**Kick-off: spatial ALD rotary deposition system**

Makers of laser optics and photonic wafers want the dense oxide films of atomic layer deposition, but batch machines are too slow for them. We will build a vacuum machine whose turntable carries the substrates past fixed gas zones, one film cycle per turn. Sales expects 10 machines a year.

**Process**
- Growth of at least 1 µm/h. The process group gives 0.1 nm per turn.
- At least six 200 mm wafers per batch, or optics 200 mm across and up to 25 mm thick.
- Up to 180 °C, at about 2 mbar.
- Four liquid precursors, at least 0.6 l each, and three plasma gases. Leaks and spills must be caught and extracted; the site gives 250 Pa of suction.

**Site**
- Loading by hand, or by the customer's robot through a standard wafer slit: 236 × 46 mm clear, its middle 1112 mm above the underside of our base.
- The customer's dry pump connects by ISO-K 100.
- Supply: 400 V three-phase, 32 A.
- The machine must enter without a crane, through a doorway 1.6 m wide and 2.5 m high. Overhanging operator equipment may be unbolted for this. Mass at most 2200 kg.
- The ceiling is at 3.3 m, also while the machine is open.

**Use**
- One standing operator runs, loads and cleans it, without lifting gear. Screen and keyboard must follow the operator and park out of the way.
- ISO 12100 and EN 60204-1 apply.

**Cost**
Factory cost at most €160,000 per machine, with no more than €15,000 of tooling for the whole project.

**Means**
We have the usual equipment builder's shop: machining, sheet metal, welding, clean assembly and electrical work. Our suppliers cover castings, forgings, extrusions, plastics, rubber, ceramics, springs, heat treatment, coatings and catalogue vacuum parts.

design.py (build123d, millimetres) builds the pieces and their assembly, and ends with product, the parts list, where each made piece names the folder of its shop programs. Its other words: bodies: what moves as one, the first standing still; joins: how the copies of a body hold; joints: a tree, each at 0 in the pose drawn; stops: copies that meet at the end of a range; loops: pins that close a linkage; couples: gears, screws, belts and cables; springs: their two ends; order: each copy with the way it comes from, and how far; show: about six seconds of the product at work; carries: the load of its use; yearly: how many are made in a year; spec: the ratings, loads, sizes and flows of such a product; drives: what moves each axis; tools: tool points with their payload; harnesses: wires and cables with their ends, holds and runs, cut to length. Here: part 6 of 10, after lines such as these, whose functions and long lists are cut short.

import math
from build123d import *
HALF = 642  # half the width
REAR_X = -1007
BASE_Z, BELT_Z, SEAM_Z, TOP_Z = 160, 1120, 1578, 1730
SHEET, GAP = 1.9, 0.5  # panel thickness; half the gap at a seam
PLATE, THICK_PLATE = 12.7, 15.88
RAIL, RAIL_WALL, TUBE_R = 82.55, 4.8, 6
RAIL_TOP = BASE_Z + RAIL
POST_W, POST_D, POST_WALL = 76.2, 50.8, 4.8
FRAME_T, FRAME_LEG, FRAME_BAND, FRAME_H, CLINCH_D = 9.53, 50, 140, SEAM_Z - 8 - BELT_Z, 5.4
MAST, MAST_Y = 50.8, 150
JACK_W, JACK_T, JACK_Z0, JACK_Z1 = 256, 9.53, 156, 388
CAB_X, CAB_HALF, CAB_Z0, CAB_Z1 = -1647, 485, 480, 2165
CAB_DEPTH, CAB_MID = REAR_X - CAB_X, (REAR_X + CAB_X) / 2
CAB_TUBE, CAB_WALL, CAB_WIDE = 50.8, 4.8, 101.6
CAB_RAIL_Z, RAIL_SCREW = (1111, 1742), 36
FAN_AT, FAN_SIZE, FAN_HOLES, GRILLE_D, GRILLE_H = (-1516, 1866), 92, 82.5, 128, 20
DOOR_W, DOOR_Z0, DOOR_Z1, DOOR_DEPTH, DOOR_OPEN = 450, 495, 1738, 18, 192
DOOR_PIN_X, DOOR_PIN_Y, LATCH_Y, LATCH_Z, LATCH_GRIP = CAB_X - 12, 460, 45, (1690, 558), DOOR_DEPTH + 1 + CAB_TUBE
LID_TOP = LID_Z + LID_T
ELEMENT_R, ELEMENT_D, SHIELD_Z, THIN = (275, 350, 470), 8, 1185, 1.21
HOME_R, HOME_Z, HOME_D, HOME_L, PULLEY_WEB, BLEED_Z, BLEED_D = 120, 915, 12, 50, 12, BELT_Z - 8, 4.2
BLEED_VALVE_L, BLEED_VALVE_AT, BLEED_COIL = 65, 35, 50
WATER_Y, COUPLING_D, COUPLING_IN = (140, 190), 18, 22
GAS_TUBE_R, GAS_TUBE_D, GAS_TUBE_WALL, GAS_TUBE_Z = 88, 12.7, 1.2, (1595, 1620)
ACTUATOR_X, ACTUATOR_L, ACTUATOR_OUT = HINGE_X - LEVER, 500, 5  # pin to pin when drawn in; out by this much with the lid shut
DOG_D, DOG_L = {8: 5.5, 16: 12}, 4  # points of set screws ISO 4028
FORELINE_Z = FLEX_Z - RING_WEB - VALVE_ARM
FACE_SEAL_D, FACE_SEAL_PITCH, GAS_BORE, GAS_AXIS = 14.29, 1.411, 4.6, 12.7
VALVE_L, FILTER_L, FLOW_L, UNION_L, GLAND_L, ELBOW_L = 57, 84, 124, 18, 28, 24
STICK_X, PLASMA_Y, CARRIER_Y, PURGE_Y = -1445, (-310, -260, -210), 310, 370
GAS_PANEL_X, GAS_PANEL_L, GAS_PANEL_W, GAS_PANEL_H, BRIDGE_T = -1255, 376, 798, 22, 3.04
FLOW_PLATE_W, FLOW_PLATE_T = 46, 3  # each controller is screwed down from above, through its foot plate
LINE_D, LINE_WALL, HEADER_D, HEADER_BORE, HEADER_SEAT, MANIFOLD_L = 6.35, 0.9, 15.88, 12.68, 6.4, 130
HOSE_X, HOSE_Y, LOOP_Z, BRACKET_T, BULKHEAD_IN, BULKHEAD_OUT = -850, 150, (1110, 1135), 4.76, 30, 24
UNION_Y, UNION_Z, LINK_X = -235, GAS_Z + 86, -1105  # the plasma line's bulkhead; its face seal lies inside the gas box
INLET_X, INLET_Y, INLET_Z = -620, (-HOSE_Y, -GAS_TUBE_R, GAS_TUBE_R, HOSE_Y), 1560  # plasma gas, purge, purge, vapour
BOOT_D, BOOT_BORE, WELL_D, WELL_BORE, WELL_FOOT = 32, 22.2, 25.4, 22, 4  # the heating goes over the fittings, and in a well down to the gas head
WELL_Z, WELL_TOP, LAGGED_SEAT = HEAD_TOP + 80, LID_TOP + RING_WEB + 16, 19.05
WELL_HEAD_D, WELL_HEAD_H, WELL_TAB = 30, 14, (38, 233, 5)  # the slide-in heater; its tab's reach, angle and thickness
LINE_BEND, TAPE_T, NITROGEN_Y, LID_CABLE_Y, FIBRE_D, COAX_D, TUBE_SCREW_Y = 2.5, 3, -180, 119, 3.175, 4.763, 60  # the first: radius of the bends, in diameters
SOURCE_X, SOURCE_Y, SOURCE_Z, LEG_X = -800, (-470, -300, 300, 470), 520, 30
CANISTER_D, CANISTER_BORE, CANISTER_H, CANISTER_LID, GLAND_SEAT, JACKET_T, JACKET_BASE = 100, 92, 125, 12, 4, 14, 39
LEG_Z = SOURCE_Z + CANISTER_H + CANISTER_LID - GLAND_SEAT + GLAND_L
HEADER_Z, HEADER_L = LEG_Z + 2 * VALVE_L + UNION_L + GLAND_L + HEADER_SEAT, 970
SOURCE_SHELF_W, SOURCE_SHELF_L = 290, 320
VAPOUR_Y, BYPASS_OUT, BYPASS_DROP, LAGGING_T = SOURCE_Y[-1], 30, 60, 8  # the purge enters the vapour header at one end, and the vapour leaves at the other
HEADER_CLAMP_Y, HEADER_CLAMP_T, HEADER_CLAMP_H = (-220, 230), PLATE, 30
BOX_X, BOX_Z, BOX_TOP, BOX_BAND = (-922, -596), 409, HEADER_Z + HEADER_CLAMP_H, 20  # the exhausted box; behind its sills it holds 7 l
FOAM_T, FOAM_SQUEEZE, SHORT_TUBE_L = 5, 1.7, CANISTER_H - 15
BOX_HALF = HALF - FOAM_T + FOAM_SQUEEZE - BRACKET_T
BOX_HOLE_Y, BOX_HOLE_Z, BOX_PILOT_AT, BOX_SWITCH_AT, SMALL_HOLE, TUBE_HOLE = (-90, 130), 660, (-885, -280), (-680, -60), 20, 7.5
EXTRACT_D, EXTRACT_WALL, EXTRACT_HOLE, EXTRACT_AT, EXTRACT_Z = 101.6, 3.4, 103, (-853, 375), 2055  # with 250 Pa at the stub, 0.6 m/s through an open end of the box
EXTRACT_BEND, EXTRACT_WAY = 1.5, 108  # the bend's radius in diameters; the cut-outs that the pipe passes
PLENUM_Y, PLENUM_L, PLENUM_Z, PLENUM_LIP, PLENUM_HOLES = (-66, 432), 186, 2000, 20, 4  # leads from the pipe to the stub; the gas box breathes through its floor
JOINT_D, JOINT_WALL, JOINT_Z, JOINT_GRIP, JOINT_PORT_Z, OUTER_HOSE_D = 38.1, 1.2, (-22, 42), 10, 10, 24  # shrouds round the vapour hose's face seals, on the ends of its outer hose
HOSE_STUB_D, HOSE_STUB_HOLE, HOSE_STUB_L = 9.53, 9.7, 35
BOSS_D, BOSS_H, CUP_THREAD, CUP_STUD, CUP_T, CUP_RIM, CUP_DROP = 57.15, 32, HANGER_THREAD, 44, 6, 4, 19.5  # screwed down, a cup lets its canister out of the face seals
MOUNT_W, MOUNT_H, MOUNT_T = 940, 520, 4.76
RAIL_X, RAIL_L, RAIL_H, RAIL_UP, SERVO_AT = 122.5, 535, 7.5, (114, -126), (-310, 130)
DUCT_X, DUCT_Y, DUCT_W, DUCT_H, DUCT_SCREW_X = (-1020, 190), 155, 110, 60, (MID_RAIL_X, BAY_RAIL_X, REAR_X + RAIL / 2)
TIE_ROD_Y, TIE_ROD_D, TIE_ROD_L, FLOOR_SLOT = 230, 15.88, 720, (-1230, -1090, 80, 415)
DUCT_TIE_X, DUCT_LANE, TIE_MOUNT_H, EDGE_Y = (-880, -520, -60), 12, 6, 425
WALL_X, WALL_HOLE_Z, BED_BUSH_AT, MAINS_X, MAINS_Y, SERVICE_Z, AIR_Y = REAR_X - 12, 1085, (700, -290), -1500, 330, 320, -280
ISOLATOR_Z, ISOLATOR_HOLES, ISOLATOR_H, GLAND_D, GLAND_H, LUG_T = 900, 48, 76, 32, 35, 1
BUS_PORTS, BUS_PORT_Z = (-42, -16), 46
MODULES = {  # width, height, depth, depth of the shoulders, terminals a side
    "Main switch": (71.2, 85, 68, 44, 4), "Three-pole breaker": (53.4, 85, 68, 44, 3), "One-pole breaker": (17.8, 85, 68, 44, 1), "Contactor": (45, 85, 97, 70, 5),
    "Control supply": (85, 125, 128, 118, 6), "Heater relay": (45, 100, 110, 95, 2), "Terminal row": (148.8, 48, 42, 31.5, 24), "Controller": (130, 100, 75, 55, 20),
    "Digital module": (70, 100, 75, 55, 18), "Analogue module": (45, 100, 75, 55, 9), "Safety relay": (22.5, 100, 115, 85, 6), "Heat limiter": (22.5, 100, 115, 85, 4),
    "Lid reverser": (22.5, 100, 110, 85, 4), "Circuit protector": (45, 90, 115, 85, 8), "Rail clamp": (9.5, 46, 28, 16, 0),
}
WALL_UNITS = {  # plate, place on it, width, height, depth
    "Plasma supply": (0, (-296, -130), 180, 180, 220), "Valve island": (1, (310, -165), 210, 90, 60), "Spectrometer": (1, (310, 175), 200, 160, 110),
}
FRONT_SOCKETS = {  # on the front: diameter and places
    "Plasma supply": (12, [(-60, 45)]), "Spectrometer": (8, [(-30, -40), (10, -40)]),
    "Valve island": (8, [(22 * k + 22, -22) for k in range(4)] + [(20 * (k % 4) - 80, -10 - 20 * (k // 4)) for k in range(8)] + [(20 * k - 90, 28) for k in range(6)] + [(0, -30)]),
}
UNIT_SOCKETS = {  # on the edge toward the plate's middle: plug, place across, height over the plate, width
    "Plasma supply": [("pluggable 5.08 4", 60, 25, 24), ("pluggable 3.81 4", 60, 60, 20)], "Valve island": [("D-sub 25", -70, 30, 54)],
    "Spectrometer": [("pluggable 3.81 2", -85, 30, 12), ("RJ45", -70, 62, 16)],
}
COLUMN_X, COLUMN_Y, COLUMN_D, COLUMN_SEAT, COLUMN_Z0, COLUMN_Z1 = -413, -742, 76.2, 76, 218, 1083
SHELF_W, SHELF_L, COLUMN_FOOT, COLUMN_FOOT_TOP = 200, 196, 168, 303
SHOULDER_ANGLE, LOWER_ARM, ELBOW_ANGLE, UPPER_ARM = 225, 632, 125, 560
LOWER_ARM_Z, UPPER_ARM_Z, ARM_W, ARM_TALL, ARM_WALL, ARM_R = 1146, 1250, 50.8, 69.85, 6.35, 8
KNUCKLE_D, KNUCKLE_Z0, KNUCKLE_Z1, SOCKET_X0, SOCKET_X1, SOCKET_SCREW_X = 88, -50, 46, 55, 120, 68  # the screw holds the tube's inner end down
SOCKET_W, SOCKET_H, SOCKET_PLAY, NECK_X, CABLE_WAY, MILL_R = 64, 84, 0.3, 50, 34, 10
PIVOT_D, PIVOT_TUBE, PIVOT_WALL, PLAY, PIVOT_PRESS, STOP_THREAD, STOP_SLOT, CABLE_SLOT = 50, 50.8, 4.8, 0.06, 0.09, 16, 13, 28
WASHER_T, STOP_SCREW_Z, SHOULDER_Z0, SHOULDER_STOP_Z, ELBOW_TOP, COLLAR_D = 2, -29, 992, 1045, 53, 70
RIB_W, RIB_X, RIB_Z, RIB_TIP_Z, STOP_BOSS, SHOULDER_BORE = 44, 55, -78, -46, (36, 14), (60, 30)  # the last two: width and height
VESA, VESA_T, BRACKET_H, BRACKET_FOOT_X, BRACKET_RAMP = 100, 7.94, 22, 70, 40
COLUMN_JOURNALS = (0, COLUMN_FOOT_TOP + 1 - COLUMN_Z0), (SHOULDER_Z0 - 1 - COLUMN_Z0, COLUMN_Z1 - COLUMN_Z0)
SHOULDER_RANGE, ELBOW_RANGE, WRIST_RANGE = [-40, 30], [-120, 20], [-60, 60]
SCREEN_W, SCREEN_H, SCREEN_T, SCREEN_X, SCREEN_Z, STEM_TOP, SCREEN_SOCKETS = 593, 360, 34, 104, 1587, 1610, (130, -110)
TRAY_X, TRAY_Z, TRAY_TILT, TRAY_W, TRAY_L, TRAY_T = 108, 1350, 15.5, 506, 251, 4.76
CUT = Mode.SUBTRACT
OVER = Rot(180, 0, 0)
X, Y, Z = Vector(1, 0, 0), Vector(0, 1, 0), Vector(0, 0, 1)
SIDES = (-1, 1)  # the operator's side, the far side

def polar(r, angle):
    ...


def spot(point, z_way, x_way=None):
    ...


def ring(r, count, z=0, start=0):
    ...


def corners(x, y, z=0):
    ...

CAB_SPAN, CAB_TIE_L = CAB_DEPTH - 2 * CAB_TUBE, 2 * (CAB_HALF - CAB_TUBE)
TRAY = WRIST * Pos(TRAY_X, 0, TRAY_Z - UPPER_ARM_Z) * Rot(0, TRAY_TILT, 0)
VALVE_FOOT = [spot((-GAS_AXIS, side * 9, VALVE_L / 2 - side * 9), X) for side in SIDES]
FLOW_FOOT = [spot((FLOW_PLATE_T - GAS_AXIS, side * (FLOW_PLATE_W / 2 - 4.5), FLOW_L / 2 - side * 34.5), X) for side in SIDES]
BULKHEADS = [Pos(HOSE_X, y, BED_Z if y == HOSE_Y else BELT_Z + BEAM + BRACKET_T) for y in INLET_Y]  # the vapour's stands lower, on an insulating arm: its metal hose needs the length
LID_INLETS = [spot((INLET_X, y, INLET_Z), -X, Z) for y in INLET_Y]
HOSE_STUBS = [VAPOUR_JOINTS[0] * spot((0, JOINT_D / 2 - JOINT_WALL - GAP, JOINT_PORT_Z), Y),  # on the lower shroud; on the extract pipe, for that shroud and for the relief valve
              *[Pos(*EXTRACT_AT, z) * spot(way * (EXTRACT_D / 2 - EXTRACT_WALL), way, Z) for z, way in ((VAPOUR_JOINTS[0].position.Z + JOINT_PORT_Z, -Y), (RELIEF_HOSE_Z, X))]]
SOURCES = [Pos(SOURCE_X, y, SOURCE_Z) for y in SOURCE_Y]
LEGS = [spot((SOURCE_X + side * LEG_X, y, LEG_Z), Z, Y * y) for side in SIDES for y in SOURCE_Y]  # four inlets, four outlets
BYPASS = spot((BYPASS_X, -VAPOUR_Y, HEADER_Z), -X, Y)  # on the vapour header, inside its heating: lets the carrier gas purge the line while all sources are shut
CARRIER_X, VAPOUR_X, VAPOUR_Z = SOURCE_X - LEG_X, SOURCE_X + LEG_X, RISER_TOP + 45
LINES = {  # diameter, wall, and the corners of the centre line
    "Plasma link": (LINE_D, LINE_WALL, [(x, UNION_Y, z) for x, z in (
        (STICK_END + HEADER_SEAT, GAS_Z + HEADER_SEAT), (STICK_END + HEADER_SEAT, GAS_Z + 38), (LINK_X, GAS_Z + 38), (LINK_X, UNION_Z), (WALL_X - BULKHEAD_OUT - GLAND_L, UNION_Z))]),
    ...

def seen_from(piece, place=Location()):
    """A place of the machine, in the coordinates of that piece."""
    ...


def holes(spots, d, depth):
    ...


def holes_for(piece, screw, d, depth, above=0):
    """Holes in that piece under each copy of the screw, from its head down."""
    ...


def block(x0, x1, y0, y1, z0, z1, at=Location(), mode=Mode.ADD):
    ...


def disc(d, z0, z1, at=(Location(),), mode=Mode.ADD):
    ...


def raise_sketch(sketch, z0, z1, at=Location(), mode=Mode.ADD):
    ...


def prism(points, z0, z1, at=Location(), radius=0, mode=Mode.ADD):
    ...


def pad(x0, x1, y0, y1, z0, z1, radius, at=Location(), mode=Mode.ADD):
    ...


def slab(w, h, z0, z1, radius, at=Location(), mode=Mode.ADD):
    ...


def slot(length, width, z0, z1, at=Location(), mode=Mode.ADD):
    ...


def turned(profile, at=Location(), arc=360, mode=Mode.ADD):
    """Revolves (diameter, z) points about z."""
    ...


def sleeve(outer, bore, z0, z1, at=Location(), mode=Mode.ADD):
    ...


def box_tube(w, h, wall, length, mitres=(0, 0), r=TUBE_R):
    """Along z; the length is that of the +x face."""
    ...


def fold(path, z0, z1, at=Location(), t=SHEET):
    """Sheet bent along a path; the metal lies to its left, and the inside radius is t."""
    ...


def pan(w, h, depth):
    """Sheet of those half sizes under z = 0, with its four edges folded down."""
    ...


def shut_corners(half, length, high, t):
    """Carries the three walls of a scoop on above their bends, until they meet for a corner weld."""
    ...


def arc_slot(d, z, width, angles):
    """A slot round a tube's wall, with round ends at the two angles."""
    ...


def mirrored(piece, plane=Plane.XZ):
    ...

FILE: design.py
def make_fan_rotor():
    with BuildPart() as part:
        turned([(8.1, -21), (36, -21), (36, -2), (0, -2), (0, -6), (8.1, -6)])
        for blade in ring(0, 7, -11.5, 20):
            block(12, 41.5, -11, 11, -0.6, 0.6, blade * Rot(45, 0, 0))
    return part.part


def make_fan_grille():
    with BuildPart() as part:
        turned([(FAN_SIZE, 0), (GRILLE_D, 0), (GRILLE_D, 4), (108, 4), (106, GRILLE_H), (FAN_SIZE + 2, GRILLE_H)])
        for d in (50, 76):
            sleeve(d, d - 8, GRILLE_H - 4, GRILLE_H)
        disc(24, GRILLE_H - 4, GRILLE_H)
        for spoke in ring(0, 8, 0, 22.5):
            block(8, 50, -2, 2, GRILLE_H - 4, GRILLE_H, spoke)
        holes_for("Fan grille", "Fan screw", 4.5, 4)
    return part.part


def make_service_plate():
    with BuildPart() as part:
        slab(2 * CAB_HALF - 8, CAB_Z0 - BASE_Z - 4, 0, SHEET, 4)
        disc(136, 0, SHEET, [Pos(0, FORELINE_Z - (BASE_Z + CAB_Z0) / 2)], CUT)
        holes_for("Service plate", "Service screw", 5.5, SHEET)
        holes_for("Service plate", "Mains gland", GLAND_D + 0.3, SHEET)
        holes_for("Service plate", "Air regulator", 16, SHEET)
        holes_for("Service plate", "Nitrogen regulator", 16, SHEET)
        holes_for("Service plate", "Regulator screw", 4.5, SHEET)
        holes_for("Service plate", "Water coupling", COUPLING_D + 0.3, SHEET)
    return part.part


def make_near_door():
    with BuildPart() as part:
        w, h = DOOR_W / 2, (DOOR_Z1 - DOOR_Z0) / 2  # a pan with four folded edges
        pan(w, h, DOOR_DEPTH)
        holes_for("Near door", "Latch body", 22.3, SHEET)
        for k in range(8):  # the cabinet's cooling air
            slot(300, 6, -SHEET, 0, Pos(0, 90 - h + 16 * k), CUT)
    return part.part


def make_far_door():
    return mirrored(make_near_door(), Plane.YZ)


def make_hinge_pin_half():
    with BuildPart() as part:
        turned([(0, -40), (14, -40), (14, 0), (8, 0), (8, 25), (0, 25)])
        block(0, CAB_X - DOOR_PIN_X, -3, 3, -40, 0)
    return part.part


def make_hinge_cap_half():
    with BuildPart() as part:
        disc(14, 0, 40)
        block(0, DOOR_PIN_Y - DOOR_W - 2, -3, 3, 0, 40)
        disc(8.1, 0, 26, mode=CUT)
    return part.part


def make_latch_body():
    with BuildPart() as part:
        turned([(10.1, -50), (22, -50), (22, 0), (28, 0), (26, 5), (16.2, 5), (16.2, 0), (10.1, 0)])
    return part.part


def make_latch_spindle():
    with BuildPart() as part:
        turned([(0, -LATCH_GRIP), (10, -LATCH_GRIP), (10, 0), (16, 0), (16, 2), (0, 2)])
        block(-4, 4, -4, 4, 2, 6)  # for a square key
        block(-3.3, 3.3, -3.3, 3.3, -LATCH_GRIP - 3.5, -LATCH_GRIP)
        disc(5, -LATCH_GRIP - 3.5, 10 - LATCH_GRIP, mode=CUT)
    return part.part


def make_latch_cam():
    with BuildPart() as part:
        slot(62, 18, -LATCH_GRIP - 4, -LATCH_GRIP, Rot(0, 0, 90) * Pos(22, 0))
        block(-3.32, 3.32, -3.32, 3.32, -LATCH_GRIP - 4, -LATCH_GRIP, mode=CUT)
    return part.part


# ---------------------------------------------------------------- operator station

def make_column_back():
    with BuildPart() as part:
        block(-SHELF_W / 2, SHELF_W / 2, 0, RAIL, 0, PLATE)
        holes_for("Column back", "Column bolt", 13.5, PLATE)
        holes_for("Column back", "Cable tube", 25, 0, PLATE)
    return part.part


def make_column_shelf():
    with BuildPart() as part:
        wall = -HALF - PLATE - COLUMN_Y
        block(-SHELF_W / 2, SHELF_W / 2, wall - SHELF_L, wall, 0, PLATE)
        fillet(part.edges().filter_by(Axis.Z).group_by(Axis.Y)[0], 30)
        slot(200, 50, 0, PLATE, Rot(0, 0, -90) * Pos(75, 0), CUT)
        holes_for("Column shelf", "Column foot screw", 8, 2 * PLATE)
    return part.part


def make_column_gusset():
    with BuildPart() as part:
        prism([(0, 0), (150, 0), (150, 6), (8, RAIL - PLATE), (0, RAIL - PLATE)], 0, JACK_T)
    return part.part


def make_column_flange():
    with BuildPart() as part:
        slab(COLUMN_FOOT, COLUMN_FOOT, 0, PLATE, 26)
        slot(100, 50, 0, PLATE, Rot(0, 0, -90) * Pos(112, 0), CUT)
        holes_for("Column flange", "Column foot screw", 9, PLATE)
    return part.part


def make_column_foot():
    with BuildPart() as part:
        seat, top = COLUMN_Z0 - BASE_Z - 2 * PLATE, COLUMN_FOOT_TOP - BASE_Z - 2 * PLATE
        turned([(66, 0), (110, 0), (110, 2), (100, 9), (96, 47), (92, 51), (KNUCKLE_D, top - 2), (KNUCKLE_D - 4, top), (COLUMN_SEAT + 2, top), (COLUMN_SEAT, top - 1), (COLUMN_SEAT, seat), (66, seat)])
        holes_for("Column foot", "Cable tube", 25, 0, -HALF - COLUMN_Y)
        holes_for("Column foot", "Column set screw", 10, 10, 5)
    return part.part


def stop_angles(swing, d):
    """The ends of the slot in a tube of diameter d in which a dog point swings."""
    spare = math.degrees((STOP_SLOT - DOG_D[STOP_THREAD]) / d)
    return swing[0] + spare, swing[1] - spare


def make_column():
    with BuildPart() as part:
        sleeve(COLUMN_D, COLUMN_D - 2 * POST_WALL, 0, COLUMN_Z1 - COLUMN_Z0, Rot(0, 0, 180))
        for z0, z1 in COLUMN_JOURNALS:
            sleeve(COLUMN_D, COLUMN_SEAT - PLAY, z0, z1, Rot(0, 0, 180), CUT)
        arc_slot(COLUMN_D, SHOULDER_STOP_Z - COLUMN_Z0, STOP_SLOT, stop_angles(SHOULDER_RANGE, COLUMN_SEAT))
    return part.part


def make_column_washer():
    with BuildPart() as part:
        sleeve(COLUMN_SEAT - 0.3, 62, 0, WASHER_T)
    return part.part


def keyhole_outline(d, width, reach):
    """A round boss and an arm along x, blended by the cutter's radius."""
    with BuildSketch() as section:
        Circle(d / 2)
        Rectangle(reach, width, align=(Align.MIN, Align.CENTER))
        fillet(section.vertices().filter_by_position(Axis.X, 1, d / 2), MILL_R)
    return section.sketch


def keyhole(d, width, reach, z0, z1):
    raise_sketch(keyhole_outline(d, width, reach), z0, z1)


def arm_socket():
    """The rectangular socket on a joint's casing that takes an arm's tube."""
    along = spot((0, 0, 0), X, Y)
    keyhole(KNUCKLE_D, SOCKET_W, NECK_X, -SOCKET_H / 2, SOCKET_H / 2)
    slab(SOCKET_W, SOCKET_H, NECK_X, SOCKET_X1, ARM_R, along)
    slab(ARM_W + SOCKET_PLAY, ARM_TALL + SOCKET_PLAY, SOCKET_X0, SOCKET_X1, ARM_R, along * Pos(0, SOCKET_PLAY / 2), CUT)  # the screw draws the tube onto the socket's floor
    disc(CABLE_WAY, 0, SOCKET_X0, [along], CUT)
    disc(9, -SOCKET_H / 2, -30, [Pos(SOCKET_SCREW_X, 0)], CUT)


def make_shoulder():
    with BuildPart() as part:
        low, seat = SHOULDER_Z0 - LOWER_ARM_Z, COLUMN_Z1 + WASHER_T - LOWER_ARM_Z
        disc(KNUCKLE_D, low, KNUCKLE_Z1)
        keyhole(KNUCKLE_D, STOP_BOSS[0], RIB_X, low + STOP_BOSS[1], RIB_Z)  # boss of the stop screw
        keyhole(KNUCKLE_D, RIB_W, RIB_X, RIB_Z, -SOCKET_H / 2)
        prism([(RIB_X, RIB_Z), (SOCKET_X1, RIB_TIP_Z), (SOCKET_X1, -SOCKET_H / 2), (RIB_X, -SOCKET_H / 2)], -RIB_W / 2, RIB_W / 2, Plane.XZ.location)
        arm_socket()
        disc(COLUMN_SEAT, low, seat, mode=CUT)
        disc(SHOULDER_BORE[0], seat, SHOULDER_BORE[1], mode=CUT)
        disc(15, RIB_Z, -SOCKET_H / 2, [Pos(SOCKET_SCREW_X, 0)], CUT)
        holes_for("Shoulder", "Shoulder stop", STOP_THREAD, 20, 5)
    return part.part


def make_arm_tube(name, reach):
    with BuildPart() as part:
        box_tube(ARM_W, ARM_TALL, ARM_WALL, reach - 2 * SOCKET_X0, r=ARM_R)
        holes_for(name, "Socket screw", 8, 16)
    return part.part


def make_lower_arm():
    return make_arm_tube("Lower arm", LOWER_ARM)


def make_upper_arm():
    return make_arm_tube("Upper arm", UPPER_ARM)


def make_knuckle():
    with BuildPart() as part:
        disc(KNUCKLE_D, KNUCKLE_Z0, KNUCKLE_Z1)
        chamfer(part.edges().filter_by(GeomType.CIRCLE), 2)
        arm_socket()
        disc(PIVOT_D, KNUCKLE_Z0, KNUCKLE_Z1, mode=CUT)
        holes_for("Knuckle", "Knuckle stop", STOP_THREAD, 20, 5)
    return part.part


def make_elbow():
    with BuildPart() as part:
        low = LOWER_ARM_Z + KNUCKLE_Z1 + WASHER_T - UPPER_ARM_Z
        disc(KNUCKLE_D, low, ELBOW_TOP)
        chamfer(part.edges().filter_by(GeomType.CIRCLE), 2)
        arm_socket()
        disc(PIVOT_D, low, ELBOW_TOP, mode=CUT)
    return part.part


def pivot_slots(swing):
    """Height, width and ends of the slots for the stop screw and for the cables"""
    return (STOP_SCREW_Z, STOP_SLOT, stop_angles((180 - swing[1], 180 - swing[0]), PIVOT_D)), (0, CABLE_SLOT, (10 - swing[1], -10 - swing[0]))


def pivot(top, swing):
    sleeve(PIVOT_D - PLAY, PIVOT_TUBE - 2 * PIVOT_WALL, KNUCKLE_Z0 + 8, top, Rot(0, 0, -95))
    for cut in pivot_slots(swing):
        arc_slot(PIVOT_D, *cut)


def make_elbow_pivot():
    with BuildPart() as part:
        top = UPPER_ARM_Z - LOWER_ARM_Z - CABLE_WAY / 2 - 1
        pivot(top, ELBOW_RANGE)
        sleeve(PIVOT_D + PIVOT_PRESS, PIVOT_D - PLAY, KNUCKLE_Z1 + WASHER_T, top)  # pressed into the elbow
    return part.part


def make_stem():
    with BuildPart() as part:
        pivot(STEM_TOP - UPPER_ARM_Z, WRIST_RANGE)
    return part.part


def make_knuckle_washer():
    with BuildPart() as part:
        sleeve(KNUCKLE_D - 4, PIVOT_D + 0.3, 0, WASHER_T)
    return part.part


def make_plug(d):
    with BuildPart() as part:
        turned([(d - 5, -7), (d, -7), (d, 0), (76, 0), (72, 4), (0, 4), (0, 0), (d - 5, 0)])
    return part.part


def make_tray_bracket():
    with BuildPart() as part:
        keyhole(COLLAR_D, 40, BRACKET_FOOT_X, 0, BRACKET_H)
        run, rise = polar(60, BRACKET_RAMP)
        prism([(BRACKET_FOOT_X, 0), (240, 0), (240, BRACKET_H + rise), (BRACKET_FOOT_X + run, BRACKET_H + rise), (BRACKET_FOOT_X, BRACKET_H)], -20, 20, Plane.XZ.location)
        block(-20, 200, -30, 30, 0, 60, seen_from("Tray bracket", TRAY), CUT)
        disc(PIVOT_D, 0, BRACKET_H, mode=CUT)
        holes_for("Tray bracket", "Tray screw", 8, 20)
        holes_for("Tray bracket", "Stem set screw", 10, 10, 5)
    return part.part


def make_tray():
    with BuildPart() as part:
        near = [(0, -78), (73, -TRAY_W / 2), (TRAY_L, -TRAY_W / 2)]
        prism(near + [(x, -y) for x, y in near[::-1]], 0, TRAY_T, radius=5)
        holes_for("Tray", "Tray screw", 9, TRAY_T)
    return part.part


def make_screen_mount():
    with BuildPart() as part:
        seat = STEM_TOP - SCREEN_Z
        keyhole(COLLAR_D, 40, SCREEN_X - VESA_T, -25, seat + 6)
        disc(PIVOT_D, -25, seat, mode=CUT)
        disc(CABLE_WAY, seat, seat + 6, mode=CUT)
        holes_for("Screen mount", "Stem set screw", 10, 10, 5)
    return part.part


def make_screen_plate():
    with BuildPart() as part:
        slab(VESA + 20, VESA + 20, -VESA_T, 0, 8)  # VESA 100
        holes_for("Screen plate", "Screen screw", 4.5, VESA_T)
    return part.part


def make_screen_case():
    with BuildPart() as part:
        slab(SCREEN_W, SCREEN_H, 0, SCREEN_T - 2, 6)
        disc(4, 0, 10, corners(VESA, VESA), CUT)
        pad(-40, 40, -45, 0, -22, 0, 3, Pos(*SCREEN_SOCKETS))  # sockets for 24 V and the network
    return part.part


def make_screen_bezel():
    with BuildPart() as part:
        slab(SCREEN_W - 4, SCREEN_H - 4, SCREEN_T - 2, SCREEN_T, 4)
        slab(SCREEN_W - 44, SCREEN_H - 48, SCREEN_T - 2, SCREEN_T, 1, mode=CUT)
    return part.part


def make_screen_glass():
    with BuildPart() as part:
        slab(SCREEN_W - 47, SCREEN_H - 51, SCREEN_T - 2, SCREEN_T - 0.5, 1)  # bonded on foam tape, clear of the bezel
    return part.part


# ---------------------------------------------------------------- gas panel

def hexagon(across_flats, z0, z1, at=Location()):
    prism([polar(across_flats / math.sqrt(3), 60 * k + 30) for k in range(6)], z0, z1, at)


def gas_block(length, body, high):
    """A block between two face seals 1/4; gas runs along z, and its foot looks to -x."""
    disc(FACE_SEAL_D, 0, length)
    block(-GAS_AXIS, high, -14.25, 14.25, (length - body) / 2, (length + body) / 2)
    disc(GAS_BORE, 0, length, mode=CUT)


def swivel_nut(z):
    """Carries an outlet on from z to a female face seal."""
    seal = z + UNION_L
    disc(10, z, seal)
    hexagon(19.05, seal - 8.2, seal + 12.4)
    turned([(0, z), (GAS_BORE, z), (GAS_BORE, seal), (FACE_SEAL_D, seal), (FACE_SEAL_D, seal + 12.4), (0, seal + 12.4)], mode=CUT)


def hat(width, high, length, at):
    """A sheet bridge with two feet 30 wide."""
    half = width / 2
    fold([(half + 30, BRIDGE_T), (half, BRIDGE_T), (half, high), (-half, high), (-half, BRIDGE_T), (-half - 30, BRIDGE_T)], -length / 2, length / 2, at, BRIDGE_T)


def make_gas_panel():
    with BuildPart() as part:
        hat(GAS_PANEL_W, GAS_PANEL_H, GAS_PANEL_L, Plane.YZ.location)
        holes_for("Gas panel", "Gas panel screw", 6.6, BRIDGE_T)
        holes_for("Gas panel", "Valve screw", 5.5, BRIDGE_T)
        holes_for("Gas panel", "Flow screw", 4, FLOW_PLATE_T + BRIDGE_T)
        holes_for("Gas panel", "Large grommet", 70, 0, GAS_PANEL_H + SHEET)
    return part.part


def make_gas_elbow():
    with BuildPart() as part:
        hexagon(19.05, -8.2, 12.4)
        disc(10, -16, -8.2)
        block(-8, 12, -8, 8, -ELBOW_L - 8, -16)
        disc(FACE_SEAL_D, 12, 27, [spot((0, 0, -ELBOW_L), X)])
        disc(FACE_SEAL_D, 0, 12.4, mode=CUT)
        disc(GAS_BORE, -ELBOW_L, 0, mode=CUT)
        disc(GAS_BORE + 0.2, -4, 27, [spot((0, 0, -ELBOW_L), X)], CUT)
    return part.part


def make_hand_valve():
    with BuildPart() as part:
        gas_block(VALVE_L, 28.5, 11)
        disc(5, 0, 9, VALVE_FOOT, CUT)
        turned([(0, 11), (26.5, 11), (26.5, 21), (18.5, 21), (18.5, 37), (38, 37), (38, 54), (34, 57), (0, 57)], spot((0, 0, VALVE_L / 2), X))
        swivel_nut(VALVE_L)
    return part.part


def make_air_valve():
    with BuildPart() as part:
        gas_block(VALVE_L, 28.5, 11)
        disc(5, 0, 9, VALVE_FOOT, CUT)
        turned([(0, 11), (26.5, 11), (26.5, 21), (18.5, 21), (18.5, 27), (34, 27), (34, 59), (30, 61), (5, 61), (5, 56), (0, 56)], spot((0, 0, VALVE_L / 2), X))
    return part.part


def make_flow_controller():
    with BuildPart() as part:
        gas_block(FLOW_L, 80, 16.7)
        swivel_nut(FLOW_L)
        block(-GAS_AXIS, FLOW_PLATE_T - GAS_AXIS, -FLOW_PLATE_W / 2, FLOW_PLATE_W / 2, FLOW_L / 2 - 40, FLOW_L / 2 + 40)
        holes(FLOW_FOOT, 4.5, FLOW_PLATE_T)
        pad(16.7, 109, FLOW_L / 2 - 39, FLOW_L / 2 + 39, -13.75, 13.75, 2, Plane.XZ.location)
        block(109, 115, -6.25, 6.25, FLOW_L / 2 - 15.5, FLOW_L / 2 + 15.5)  # D-sub 9
    return part.part


def make_gas_filter():
    with BuildPart() as part:
        end = [(GAS_BORE, 0), (FACE_SEAL_D, 0), (FACE_SEAL_D, 19), (17, 19), (21, 21)]
        turned(end + [(d, FILTER_L - z) for d, z in end[::-1]])
        swivel_nut(FILTER_L)
    return part.part


def make_gland(tail):
    with BuildPart() as part:
        hexagon(19.05, -12.4, 8.2)
        disc(tail, 8.2, GLAND_L)
        disc(FACE_SEAL_D, -12.4, 0, mode=CUT)
        disc(GAS_BORE, 0, GLAND_L, mode=CUT)
    return part.part


def make_header(length, taps, trunk, way=Z):
    with BuildPart() as part:
        sleeve(HEADER_D, HEADER_BORE, -length / 2, length / 2, Plane.YZ.location)
        disc(LINE_D + 0.05, -HEADER_D, 0, [Pos(x, 0) for x in taps], CUT)
        disc(LINE_D + 0.05, 0, HEADER_D, [spot((trunk, 0, 0), way, X)], CUT)
    return part.part


def make_plasma_manifold():
    return make_header(MANIFOLD_L, [y - PLASMA_Y[1] for y in PLASMA_Y], UNION_Y - PLASMA_Y[1], Y)


def make_source_header():
    return make_header(HEADER_L, (0, *SOURCE_Y), CARRIER_Y)


def make_vapour_header():
    with BuildPart() as part:
        add(make_header(HEADER_L, SOURCE_Y, VAPOUR_Y))
        disc(LINE_D + 0.05, 0, HEADER_D, [spot((-VAPOUR_Y, 0, 0), -Y)], CUT)
    return part.part


def make_header_clamp():
    with BuildPart() as part:
        block(-HEADER_CLAMP_T / 2, HEADER_CLAMP_T / 2, -LEG_X - 11, LEG_X + 16, 0.5, HEADER_CLAMP_H)
        for side, d in zip(SIDES, (HEADER_D, HEADER_D + 2 * TAPE_T)):  # the vapour header is held by its lagging
            disc(d, -HEADER_CLAMP_T, HEADER_CLAMP_T, [spot((0, side * LEG_X, 0), X, -Z)], CUT)
        disc(6.6, 0, HEADER_CLAMP_H, mode=CUT)
    return part.part


def make_header_cap():
    with BuildPart() as part:
        turned([(0, -2), (HEADER_BORE - 0.1, -2), (HEADER_BORE - 0.1, 0), (HEADER_D, 0), (HEADER_D, 2), (HEADER_D - 2, 3), (0, 3)])
    return part.part


# ---------------------------------------------------------------- gas lines

def swept_tube(name, outer, bore, radius, points):
    with BuildLine(mode=Mode.PRIVATE) as way:
        FilletPolyline(*[seen_from(name, Pos(point)).position for point in points], radius=radius)
    path = way.wire()
    with BuildSketch(Plane(path @ 0, z_dir=path % 0), mode=Mode.PRIVATE) as section:
        Circle(outer / 2)
        if bore:
            Circle(bore / 2, mode=CUT)
    sweep(section.sketch, path=path)


def make_line(name, bend=LINE_BEND):
    with BuildPart() as part:
        d, wall, points = LINES[name]
        swept_tube(name, d, d - 2 * wall, bend * d, points)
    return part.part


def make_plasma_line():
    return make_line("Plasma line")


def make_plasma_link():
    return make_line("Plasma link")


def make_near_purge_line():
    return make_line("Near purge line")


def make_far_purge_line():
    return make_line("Far purge line")


def make_carrier_line():
    return make_line("Carrier line")


def make_vapour_line():
    return make_line("Vapour line")


def make_bypass_line():
    return make_line("Bypass line")


def make_purge_tube():
    return make_line("Purge tube")


def make_plasma_tube():
    return make_line("Plasma tube")


def make_vapour_tube():
    return make_line("Vapour tube")


def valve_lagging(at, z0, z1, valves):
    """A wrap round the valves that begin at those z, their nuts and their glands; knobs and actuators stand out of it."""
    block(-GAS_AXIS - LAGGING_T, 11 + LAGGING_T, -14.25 - LAGGING_T, 14.25 + LAGGING_T, z0, z1, at)
    disc(LINE_D + 0.2, z0, z1, [at], CUT)
    disc(BOOT_BORE, valves[0] - 8.5, valves[-1] + VALVE_L + 8.5, [at], CUT)
    for z in valves:
        middle = at * Pos(0, 0, z + VALVE_L / 2)
        block(-GAS_AXIS, 11, -14.25, 14.25, -14.25, 14.25, middle, CUT)
        disc(27, 11, 11 + LAGGING_T, [middle * spot((0, 0, 0), X)], CUT)


def make_line_tape():
    with BuildPart() as part:
        along = Plane.XZ.location
        disc(HEADER_D + 2 * TAPE_T, -HEADER_L / 2 + 1, HEADER_L / 2 - 1, [along])
        bypass = seen_from("Line tape", BYPASS)
        disc(HEADER_D, VALVE_L + 12, VALVE_L + GLAND_L + HEADER_SEAT, [bypass])
        valve_lagging(bypass, -12, VALVE_L + 12, [0])
        disc(LINE_D + 0.2, VALVE_L, VALVE_L + GLAND_L, [bypass], CUT)
        swept_tube("Line tape", LINE_D + 2 * TAPE_T, LINE_D + 0.1, LINE_BEND * LINE_D, [(VAPOUR_X, VAPOUR_Y, HEADER_Z + HEADER_SEAT), *LINES["Vapour line"][2][1:]])
        top, bulkhead = BULKHEAD_OUT + GLAND_L - 2, seen_from("Line tape", BULKHEADS[3])
        turned([(LINE_D + 0.2, -BULKHEAD_IN - 2), (16, -BULKHEAD_IN - 2), (BOOT_D, -16), (BOOT_D, top), (BOOT_BORE, top), (BOOT_BORE, -13.5), (LINE_D + 0.2, -13.5)], bulkhead)
        block(-BOOT_D, 13.2, -BOOT_D, 13.2, -BRACKET_T, 0, bulkhead, CUT)
        disc(HEADER_D, -HEADER_L / 2 - 3, HEADER_L / 2 + 3, [along], CUT)
        disc(LINE_D + 0.2, 0, HEADER_D, [Pos(0, VAPOUR_Y)] + [Pos(0, y) * OVER for y in SOURCE_Y], CUT)
    return part.part


def make_tube_tape():
    with BuildPart() as part:
        points = [(-GAS_TUBE_R, 0, WELL_TOP + WELL_HEAD_H), *LINES["Vapour tube"][2][1:-1], (INLET_X + 34, HOSE_Y, INLET_Z)]
        swept_tube("Tube tape", GAS_TUBE_D + 2 * TAPE_T, GAS_TUBE_D + 0.1, LINE_BEND * GAS_TUBE_D, points)
        turned([(GAS_TUBE_D + 0.2, -36), (BOOT_D, -36), (BOOT_D, GLAND_L - 2), (BOOT_BORE, GLAND_L - 2), (BOOT_BORE, -32.5), (GAS_TUBE_D + 0.2, -32.5)], seen_from("Tube tape", LID_INLETS[3]))
    return part.part


def make_vent_tee():
    with BuildPart() as part:
        hexagon(19.05, -12.4, 8.2)
        disc(12, 8.2, 20)
        disc(13, -BLEED_VALVE_L, 20, [spot((0, 0, 20), X)])
        valve = spot((-BLEED_VALVE_AT, 0, 20), -Y, X)  # shuts the seal's bleed while the chamber is isolated
        slab(28, 25, -10, 12, 2, valve)
        disc(24, 12, BLEED_COIL, [valve])
        disc(FACE_SEAL_D, -12.4, 0, mode=CUT)
        disc(GAS_BORE, 0, 20, mode=CUT)
        disc(6, -BLEED_VALVE_L, 20, [spot((0, 0, 20), X)], CUT)
    return part.part


def make_bleed_fitting():
    with BuildPart() as part:
        hexagon(10, 0, 5)
        turned([(2, -4), (5, -4), (5, 0), (10, 0), (10, 18), (2, 18)])
        disc(2, 0, 5, mode=CUT)
    return part.part


def make_lid_connector():
    with BuildPart() as part:
        disc(FACE_SEAL_D, 0, 16)
        hexagon(19.05, 16, 32)
        disc(GAS_BORE, 0, 24, mode=CUT)
        disc(GAS_TUBE_D + 0.1, 24, 32, mode=CUT)
    return part.part


def make_tube_clamp():
    with BuildPart() as part:
        block(-12.7, 12.7, -HOSE_Y - 20, HOSE_Y + 20, 0.5, INLET_Z - LID_TOP)
        disc(GAS_TUBE_D, -15, 15, [spot((0, y, 0), X, -Z) for y in INLET_Y[:3]], CUT)
        disc(LAGGED_SEAT, -15, 15, [spot((0, HOSE_Y, 0), X, -Z)], CUT)  # holds the vapour tube by its lagging
        disc(FIBRE_D, -15, 15, [spot((0, -LID_CABLE_Y, 0), X, -Z)], CUT)
        disc(COAX_D, -15, 15, [spot((0, LID_CABLE_Y, 0), X, -Z)], CUT)
        holes_for("Tube clamp", "Tube clamp screw", 6.6, 65)
    return part.part


def make_hose_bracket():
    with BuildPart() as part:
        rear, half = ACTUATOR_X - 30 - HOSE_X, MAST_Y - 30
        prism([(rear, -half), (-55, -half), (-20, -HOSE_Y - 22), (20, -HOSE_Y - 22), (20, half), (rear, half)], 0, BRACKET_T, radius=5)
        holes_for("Hose bracket", "Gas bulkhead", 14.5, BRACKET_T)
    return part.part


def make_bulkhead_arm():
    with BuildPart() as part:
        prism([(-75, -37), (-30, -37), (13, -20), (13, 13), (-75, 13)], 0, BRACKET_T, radius=5)
        disc(14.5, 0, BRACKET_T, mode=CUT)
        holes_for("Bulkhead arm", "Bulkhead screw", 5.5, BRACKET_T)
    return part.part


def make_gas_bulkhead():
    with BuildPart() as part:
        disc(FACE_SEAL_D, -13, BULKHEAD_OUT)
        hexagon(19.05, 0, 8)
        disc(LINE_D, -BULKHEAD_IN, -13)
        disc(GAS_BORE, -BULKHEAD_IN, BULKHEAD_OUT, mode=CUT)
    return part.part


def make_bulkhead_nut():
    with BuildPart() as part:
        hexagon(19.05, 0, 6)
        disc(FACE_SEAL_D, 0, 6, mode=CUT)
    return part.part


# ---------------------------------------------------------------- precursor sources

def make_canister():
    with BuildPart() as part:
        turned([(0, 0), (CANISTER_D - 4, 0), (CANISTER_D, 2), (CANISTER_D, CANISTER_H), (CANISTER_BORE, CANISTER_H), (CANISTER_BORE, 10), (CANISTER_BORE - 8, 6), (0, 6)])
    return part.part


def make_canister_lid():
    with BuildPart() as part:
        turned([(0, -2), (CANISTER_BORE - 0.1, -2), (CANISTER_BORE - 0.1, 0), (CANISTER_D, 0), (CANISTER_D, CANISTER_LID), (0, CANISTER_LID)])
        disc(GAS_BORE, -2, CANISTER_LID, ring(LEG_X, 2), CUT)
        disc(LINE_D + 0.05, CANISTER_LID - GLAND_SEAT, CANISTER_LID, ring(LEG_X, 2), CUT)
        disc(LINE_D + 0.05, -2, 0, [Pos(-LEG_X, 0)], CUT)
    return part.part


def make_short_tube():
    with BuildPart() as part:
        sleeve(LINE_D, LINE_D - 2 * LINE_WALL, -SHORT_TUBE_L, 0)
    return part.part


def make_source_jacket():
    with BuildPart() as part:
        turned([(0, -JACKET_BASE), (CANISTER_D + 2 * JACKET_T, -JACKET_BASE), (CANISTER_D + 2 * JACKET_T, CANISTER_H), (CANISTER_D + 0.1, CANISTER_H), (CANISTER_D + 0.1, 0), (0, 0)])
        block(-CANISTER_D / 2 - JACKET_T - 18, -CANISTER_D / 2 - 2, -16, 16, 10, 50)  # terminal box
    return part.part

def make_valve_jacket():
    with BuildPart() as part:
        top = CANISTER_H + CANISTER_LID  # covers the canister's lid, and both legs from there to the headers
        turned([(0, top), (CANISTER_D + 0.1, top), (CANISTER_D + 0.1, CANISTER_H), (CANISTER_D + 2 * LAGGING_T, CANISTER_H), (CANISTER_D + 2 * LAGGING_T, top + LAGGING_T), (0, top + LAGGING_T)])
        disc(LINE_D + 0.2, top, top + LAGGING_T, ring(LEG_X, 2), CUT)
        for leg in LEGS[::len(SOURCES)]:
            valve_lagging(seen_from("Valve jacket", leg), SOURCE_Z + top + LAGGING_T - LEG_Z, HEADER_Z - HEADER_D / 2 - TAPE_T - LEG_Z, [0, VALVE_L + UNION_L])
    return part.part


def make_source_shelf():
    with BuildPart() as part:
        hat(SOURCE_SHELF_W, BOX_Z - RAIL_TOP, SOURCE_SHELF_L, Plane.XZ.location)
        holes_for("Source shelf", "Boss screw", 6.6, BRIDGE_T)
        holes_for("Source shelf", "Shelf screw", 6.6, BRIDGE_T)
        slot(46, 26, 0, BRIDGE_T, Pos(-SOURCE_SHELF_W / 2 - 30, 0), CUT)  # clears the levelling foot
    return part.part


def make_source_box():
    with BuildPart() as part:
        fold([(BOX_X[0], BOX_TOP - BOX_Z), (BOX_X[0], 0), (BOX_X[1], 0)], -BOX_HALF, BOX_HALF, Plane.XZ.location)
        holes_for("Source box", "Box grommet", 40, 0, SHEET)
        holes_for("Source box", "Boss screw", 6.6, BRIDGE_T + SHEET)
    return part.part


def make_box_roof():
    with BuildPart() as part:
        floor = BOX_Z + SHEET - BOX_TOP
        fold([(BOX_X[1], floor), (BOX_X[1], SHEET), (BOX_X[0], SHEET)], -BOX_HALF, BOX_HALF, Plane.XZ.location)
        holes([spot((BOX_X[1], 60 - BOX_HALF, floor + z), X) for z in (80, 120, 160)], 16, SHEET)  # air comes in at the end far from the pipe
        for name, d in ("Box grommet", 40), ("Small grommet", SMALL_HOLE), ("Extract pipe", EXTRACT_D - 2 * EXTRACT_WALL):
            holes_for("Box roof", name, d, 0, SHEET)
        disc(TUBE_HOLE, 0, SHEET, [Pos(CARRIER_X, CARRIER_Y)], CUT)
        disc(HOME_D + 0.5, 0, SHEET, [Pos(*BOX_SWITCH_AT)], CUT)
        holes_for("Box roof", "Header nut", 6.6, SHEET)
    return part.part


def make_box_rim(band, thickness):
    with BuildPart() as part:
        wide, high = BOX_X[1] - BOX_X[0], BOX_TOP + SHEET - BOX_Z
        slab(wide, high, 0, thickness, 2)
        slab(wide - 2 * band, high - 2 * band, 0, thickness, 6, mode=CUT)
    return part.part


def make_box_frame():
    return make_box_rim(BOX_BAND, BRACKET_T)


def make_box_gasket():
    return make_box_rim(BOX_BAND / 2, FOAM_T)


def make_extract_pipe():
    with BuildPart() as part:
        add(make_line("Extract pipe", EXTRACT_BEND))
        disc(HOSE_STUB_HOLE, -EXTRACT_WALL, HOSE_STUB_L, [seen_from("Extract pipe", stub) for stub in HOSE_STUBS[1:]], CUT)
    return part.part


def make_extract_plenum():
    with BuildPart() as part:
        half, high = (PLENUM_Y[1] - PLENUM_Y[0]) / 2, CAB_Z1 - PLENUM_Z
        lip = high - SHEET
        fold([(-half - PLENUM_LIP, lip), (-half, lip), (-half, 0), (half, 0), (half, high)], 2 * SHEET - PLENUM_L, 0, Plane.XZ.location)
        fold([(PLENUM_L - 4 * SHEET, 0), (PLENUM_L, 0), (PLENUM_L, lip), (PLENUM_L + PLENUM_LIP, lip)], 2 * SHEET + GAP - half, half - 2 * SHEET - GAP, Plane.YZ.location)
        shut_corners(half, PLENUM_L, lip - SHEET - GAP, SHEET)
        block(-2 * half, 2 * half, 0, WALL_X - REAR_X + CAB_TUBE + GAP, high - CAB_TUBE - GAP, high, mode=CUT)  # clears the cabinet's tie
        disc(SMALL_HOLE, 0, SHEET, [Pos(40 * (k + 1) - half, PLENUM_L / 2) for k in range(PLENUM_HOLES)], CUT)
        holes_for("Extract plenum", "Plenum nut", CLINCH_D, SHEET)
    return part.part


def make_joint_shroud():
    with BuildPart() as part:
        (low, top), grip, room = JOINT_Z, BOOT_D - 0.6, JOINT_D - 2 * JOINT_WALL  # pushed onto the heating's boot; it slides back along the hose for a spanner
        turned([(grip + 2, low), (JOINT_D, low), (JOINT_D, top), (OUTER_HOSE_D, top), (OUTER_HOSE_D, top - JOINT_GRIP), (room, top - JOINT_GRIP), (room, low + JOINT_GRIP), (grip, low + JOINT_GRIP), (grip, low + 2)])
        disc(HOSE_STUB_HOLE, 0, JOINT_D, [spot((0, 0, JOINT_PORT_Z), Y)], CUT)  # air enters the lid's shroud here, and leaves the lower one for the extract pipe
    return part.part


def make_hose_stub():
    with BuildPart() as part:
        sleeve(HOSE_STUB_D, HOSE_STUB_D - 2 * LINE_WALL, 0, HOSE_STUB_L)
    return part.part


def make_source_boss():
    with BuildPart() as part:
        sleeve(BOSS_D, CUP_THREAD, 0, BOSS_H)  # welded tight to the box's floor, over the hole of its screw
        holes_for("Source boss", "Boss screw", 6, 22)
    return part.part


def make_source_cup():
    with BuildPart() as part:
        seat = CANISTER_D + 2 * JACKET_T + 2
        turned([(0, -CUP_STUD), (CUP_THREAD - 3, -CUP_STUD), (CUP_THREAD, 1.5 - CUP_STUD), (CUP_THREAD, 0), (seat + 8, 0), (seat + 8, CUP_T + CUP_RIM), (seat, CUP_T + CUP_RIM), (seat, CUP_T), (0, CUP_T)])
    return part.part


# ---------------------------------------------------------------- electrics

def make_cabinet_wall():
    with BuildPart() as part:
        block(-CAB_TIE_L / 2, CAB_TIE_L / 2, 0, CAB_RAIL_Z[1] - CAB_Z0 - 1.5 * CAB_TUBE, 0, SHEET)
        holes_for("Cabinet wall", "Grommet", 20, 0, SHEET)
        holes_for("Cabinet wall", "Large grommet", 40, 0, SHEET)
    return part.part


def make_cabinet_floor():
    with BuildPart() as part:
        block(-CAB_DEPTH / 2 + 8, CAB_DEPTH / 2 - 14, -CAB_TIE_L / 2 + GAP, CAB_TIE_L / 2 - GAP, 0, SHEET)
        for side in SIDES:  # power on one side, signals and air on the other
            pad(*FLOOR_SLOT[:2], *sorted(side * y for y in FLOOR_SLOT[2:]), 0, SHEET, 15, Pos(-CAB_MID, 0), CUT)
            slab(11, 76, 0, SHEET, 2, Pos(CAB_TUBE + 5 - CAB_DEPTH / 2, side * (LATCH_Y + 22)), CUT)  # for the lower latch's cam
        holes_for("Cabinet floor", "Large grommet", 40, 0, SHEET)
    return part.part


def make_mounting_plate():
    with BuildPart() as part:
        slab(MOUNT_W, MOUNT_H, -MOUNT_T, 0, 6)  # tapped for both places
        holes_for("Power plate", "Plate screw", 5.5, MOUNT_T)
        for use, own in ("Power plate", ("Servo screw", 4)), ("Control plate", ("Board standoff", 3)):
            for screw, d in ("Rail screw", 5), ("Wire duct screw", 5), ("Unit screw", 5), own:
                holes_for(use, screw, d, 8)
    return part.part


def make_mounting_rail():
    with BuildPart() as part:
        half = [(12.5, 1 - RAIL_H), (12.5, 0), (17.5, 0), (17.5, -1), (13.5, -1), (13.5, -RAIL_H)]
        prism(half + [(-y, z) for y, z in half[::-1]], 0, RAIL_L, Plane.YZ.location)
        holes_for("Mounting rail", "Rail screw", 5.5, 1)
    return part.part


def make_rail_module(name):
    with BuildPart() as part:
        w, h, deep, shoulder, poles = MODULES[name]
        block(-w / 2, w / 2, -h / 2, h / 2, -5.5, shoulder)
        block(-w / 2, w / 2, -0.28 * h, 0.28 * h, shoulder, deep)
        block(-w / 2, w / 2, -16, 16, -5.5, 0, mode=CUT)  # takes a top-hat rail 35
        block(-w / 2, w / 2, -17.55, 17.55, -1.05, 0, mode=CUT)
        if poles:
            with Locations((0, 0, 0.55 * shoulder)), GridLocations(w / poles, h, poles, 2):
                Box(0.6 * w / poles, 16, 8, mode=CUT)
        for x in BUS_PORTS if name == "Controller" else ():
            block(x - 6, x + 6, -h / 2, 14 - h / 2, BUS_PORT_Z - 3.5, BUS_PORT_Z + 3.5, mode=CUT)
    return part.part


SERVO_DRIVE_W = 80  # width
SERVO_DRIVE_H = 180  # height
SERVO_DRIVE_D = 180  # depth
SERVO_DRIVE_HX = 68  # holes apart across; 0: one column in the middle
SERVO_DRIVE_HY = 168.0  # holes apart upright
SERVO_DRIVE_HOLE = 5  # screw hole
SERVO_DRIVE_SINK = 54  # depth of the heat sink


def make_servo_drive_sink():
    with BuildPart() as sink:
        Box(SERVO_DRIVE_W, SERVO_DRIVE_H, 3, align=(Align.CENTER, Align.CENTER, Align.MIN))  # back plate
        Box(SERVO_DRIVE_W, SERVO_DRIVE_H - 5 * SERVO_DRIVE_HOLE, SERVO_DRIVE_SINK, align=(Align.CENTER, Align.CENTER, Align.MIN))
        with Locations((0, 0, 5)):
            with GridLocations(SERVO_DRIVE_W / 8, 1, 7, 1):
                Box(SERVO_DRIVE_W / 14, SERVO_DRIVE_H, SERVO_DRIVE_SINK - 9, align=(Align.CENTER, Align.CENTER, Align.MIN), mode=Mode.SUBTRACT)  # air ways between the fins
        with GridLocations(max(SERVO_DRIVE_HX, 1), SERVO_DRIVE_HY, 2 if SERVO_DRIVE_HX else 1, 2):
            Cylinder(SERVO_DRIVE_HOLE / 2, 20, mode=Mode.SUBTRACT)
    return sink.part


def make_servo_drive_housing():
    high = SERVO_DRIVE_H - 5 * SERVO_DRIVE_HOLE
    with BuildPart() as housing:
        with Locations((0, 0, SERVO_DRIVE_SINK)):
            Box(SERVO_DRIVE_W, high, SERVO_DRIVE_D - SERVO_DRIVE_SINK - 2, align=(Align.CENTER, Align.CENTER, Align.MIN))
        fillet(housing.edges().filter_by(Axis.Y).group_by(Axis.Z)[-1], 4)
        with Locations((0, high / 2, (SERVO_DRIVE_SINK + SERVO_DRIVE_D) / 2), (0, -high / 2, (SERVO_DRIVE_SINK + SERVO_DRIVE_D) / 2)):
            with GridLocations(SERVO_DRIVE_W / 8, 1, 6, 1):
                Box(SERVO_DRIVE_W / 20, 4, (SERVO_DRIVE_D - SERVO_DRIVE_SINK) * 0.5, mode=Mode.SUBTRACT)  # vents
        with Locations((0, high * 0.4, SERVO_DRIVE_D - 2)):
            Box(SERVO_DRIVE_W * 0.8, high * 0.12, 2, align=(Align.CENTER, Align.CENTER, Align.MIN))  # display and keys
        with Locations(*[(SERVO_DRIVE_W * 0.2, high * y, SERVO_DRIVE_D - 2) for y in (0.2, 0.05, -0.12, -0.32)]):
            Box(12, high * 0.11, 8, mode=Mode.SUBTRACT)  # sockets for bus, signals and encoder
        with Locations((-SERVO_DRIVE_W * 0.2, -high * 0.08, SERVO_DRIVE_D - 2)):
            Box(min(SERVO_DRIVE_W * 0.3, 30), high * 0.62, 10, mode=Mode.SUBTRACT)  # power and motor terminals
        add(make_servo_drive_sink())
    return housing.part


def make_wall_unit(name):
    with BuildPart() as part:
        _, (_, up), w, h, deep = WALL_UNITS[name]
        slab(w + 32, h, 0, 3, 4)
        slab(w, h, 3, deep, 4)
        disc(5.5, 0, 3, corners(w + 16, h - 20), CUT)
        disc(FRONT_SOCKETS[name][0], deep, deep + 10, [Pos(*at) for at in FRONT_SOCKETS[name][1]])
        for _, x, z, wide in UNIT_SOCKETS[name]:
            block(-wide / 2, wide / 2, -2, 2, -7, 7, Pos(x, math.copysign(h / 2, -up), z))
    return part.part


def make_floor_duct():
    with BuildPart() as part:
        fold([(-DUCT_W / 2, DUCT_H), (-DUCT_W / 2, 0), (DUCT_W / 2, 0), (DUCT_W / 2, DUCT_H)], 0, DUCT_X[1] - DUCT_X[0], Plane.YZ.location, THIN)
        holes_for("Floor duct", "Floor duct screw", 5.5, THIN)
        for x in DUCT_TIE_X:  # for cable ties
            for k in range(8):
                slot(12, 4, 0, THIN, Pos(x - DUCT_X[0], (k - 3.5) * DUCT_LANE), CUT)
    return part.part


def make_tie_rod():
    with BuildPart() as part:
        turned([(0, 0), (TIE_ROD_D, 0), (TIE_ROD_D, TIE_ROD_L - 2), (TIE_ROD_D - 4, TIE_ROD_L), (0, TIE_ROD_L)])
    return part.part


def make_grommet(hole):
    with BuildPart() as part:
        turned([(hole - 6, -2), (hole, -2), (hole + 1, 0), (hole, 0), (hole, SHEET), (hole + 4, SHEET), (hole + 4, SHEET + 2), (hole - 6, SHEET + 2)])
    return part.part


def make_cable_bush():
    with BuildPart() as part:
        turned([(CABLE_WAY - 4, -6), (CABLE_WAY + 0.1, -6), (CABLE_WAY + 0.1, 0), (CABLE_WAY + 6, 0), (CABLE_WAY + 4, 2), (CABLE_WAY - 1, 2), (CABLE_WAY - 4, 0)])
    return part.part
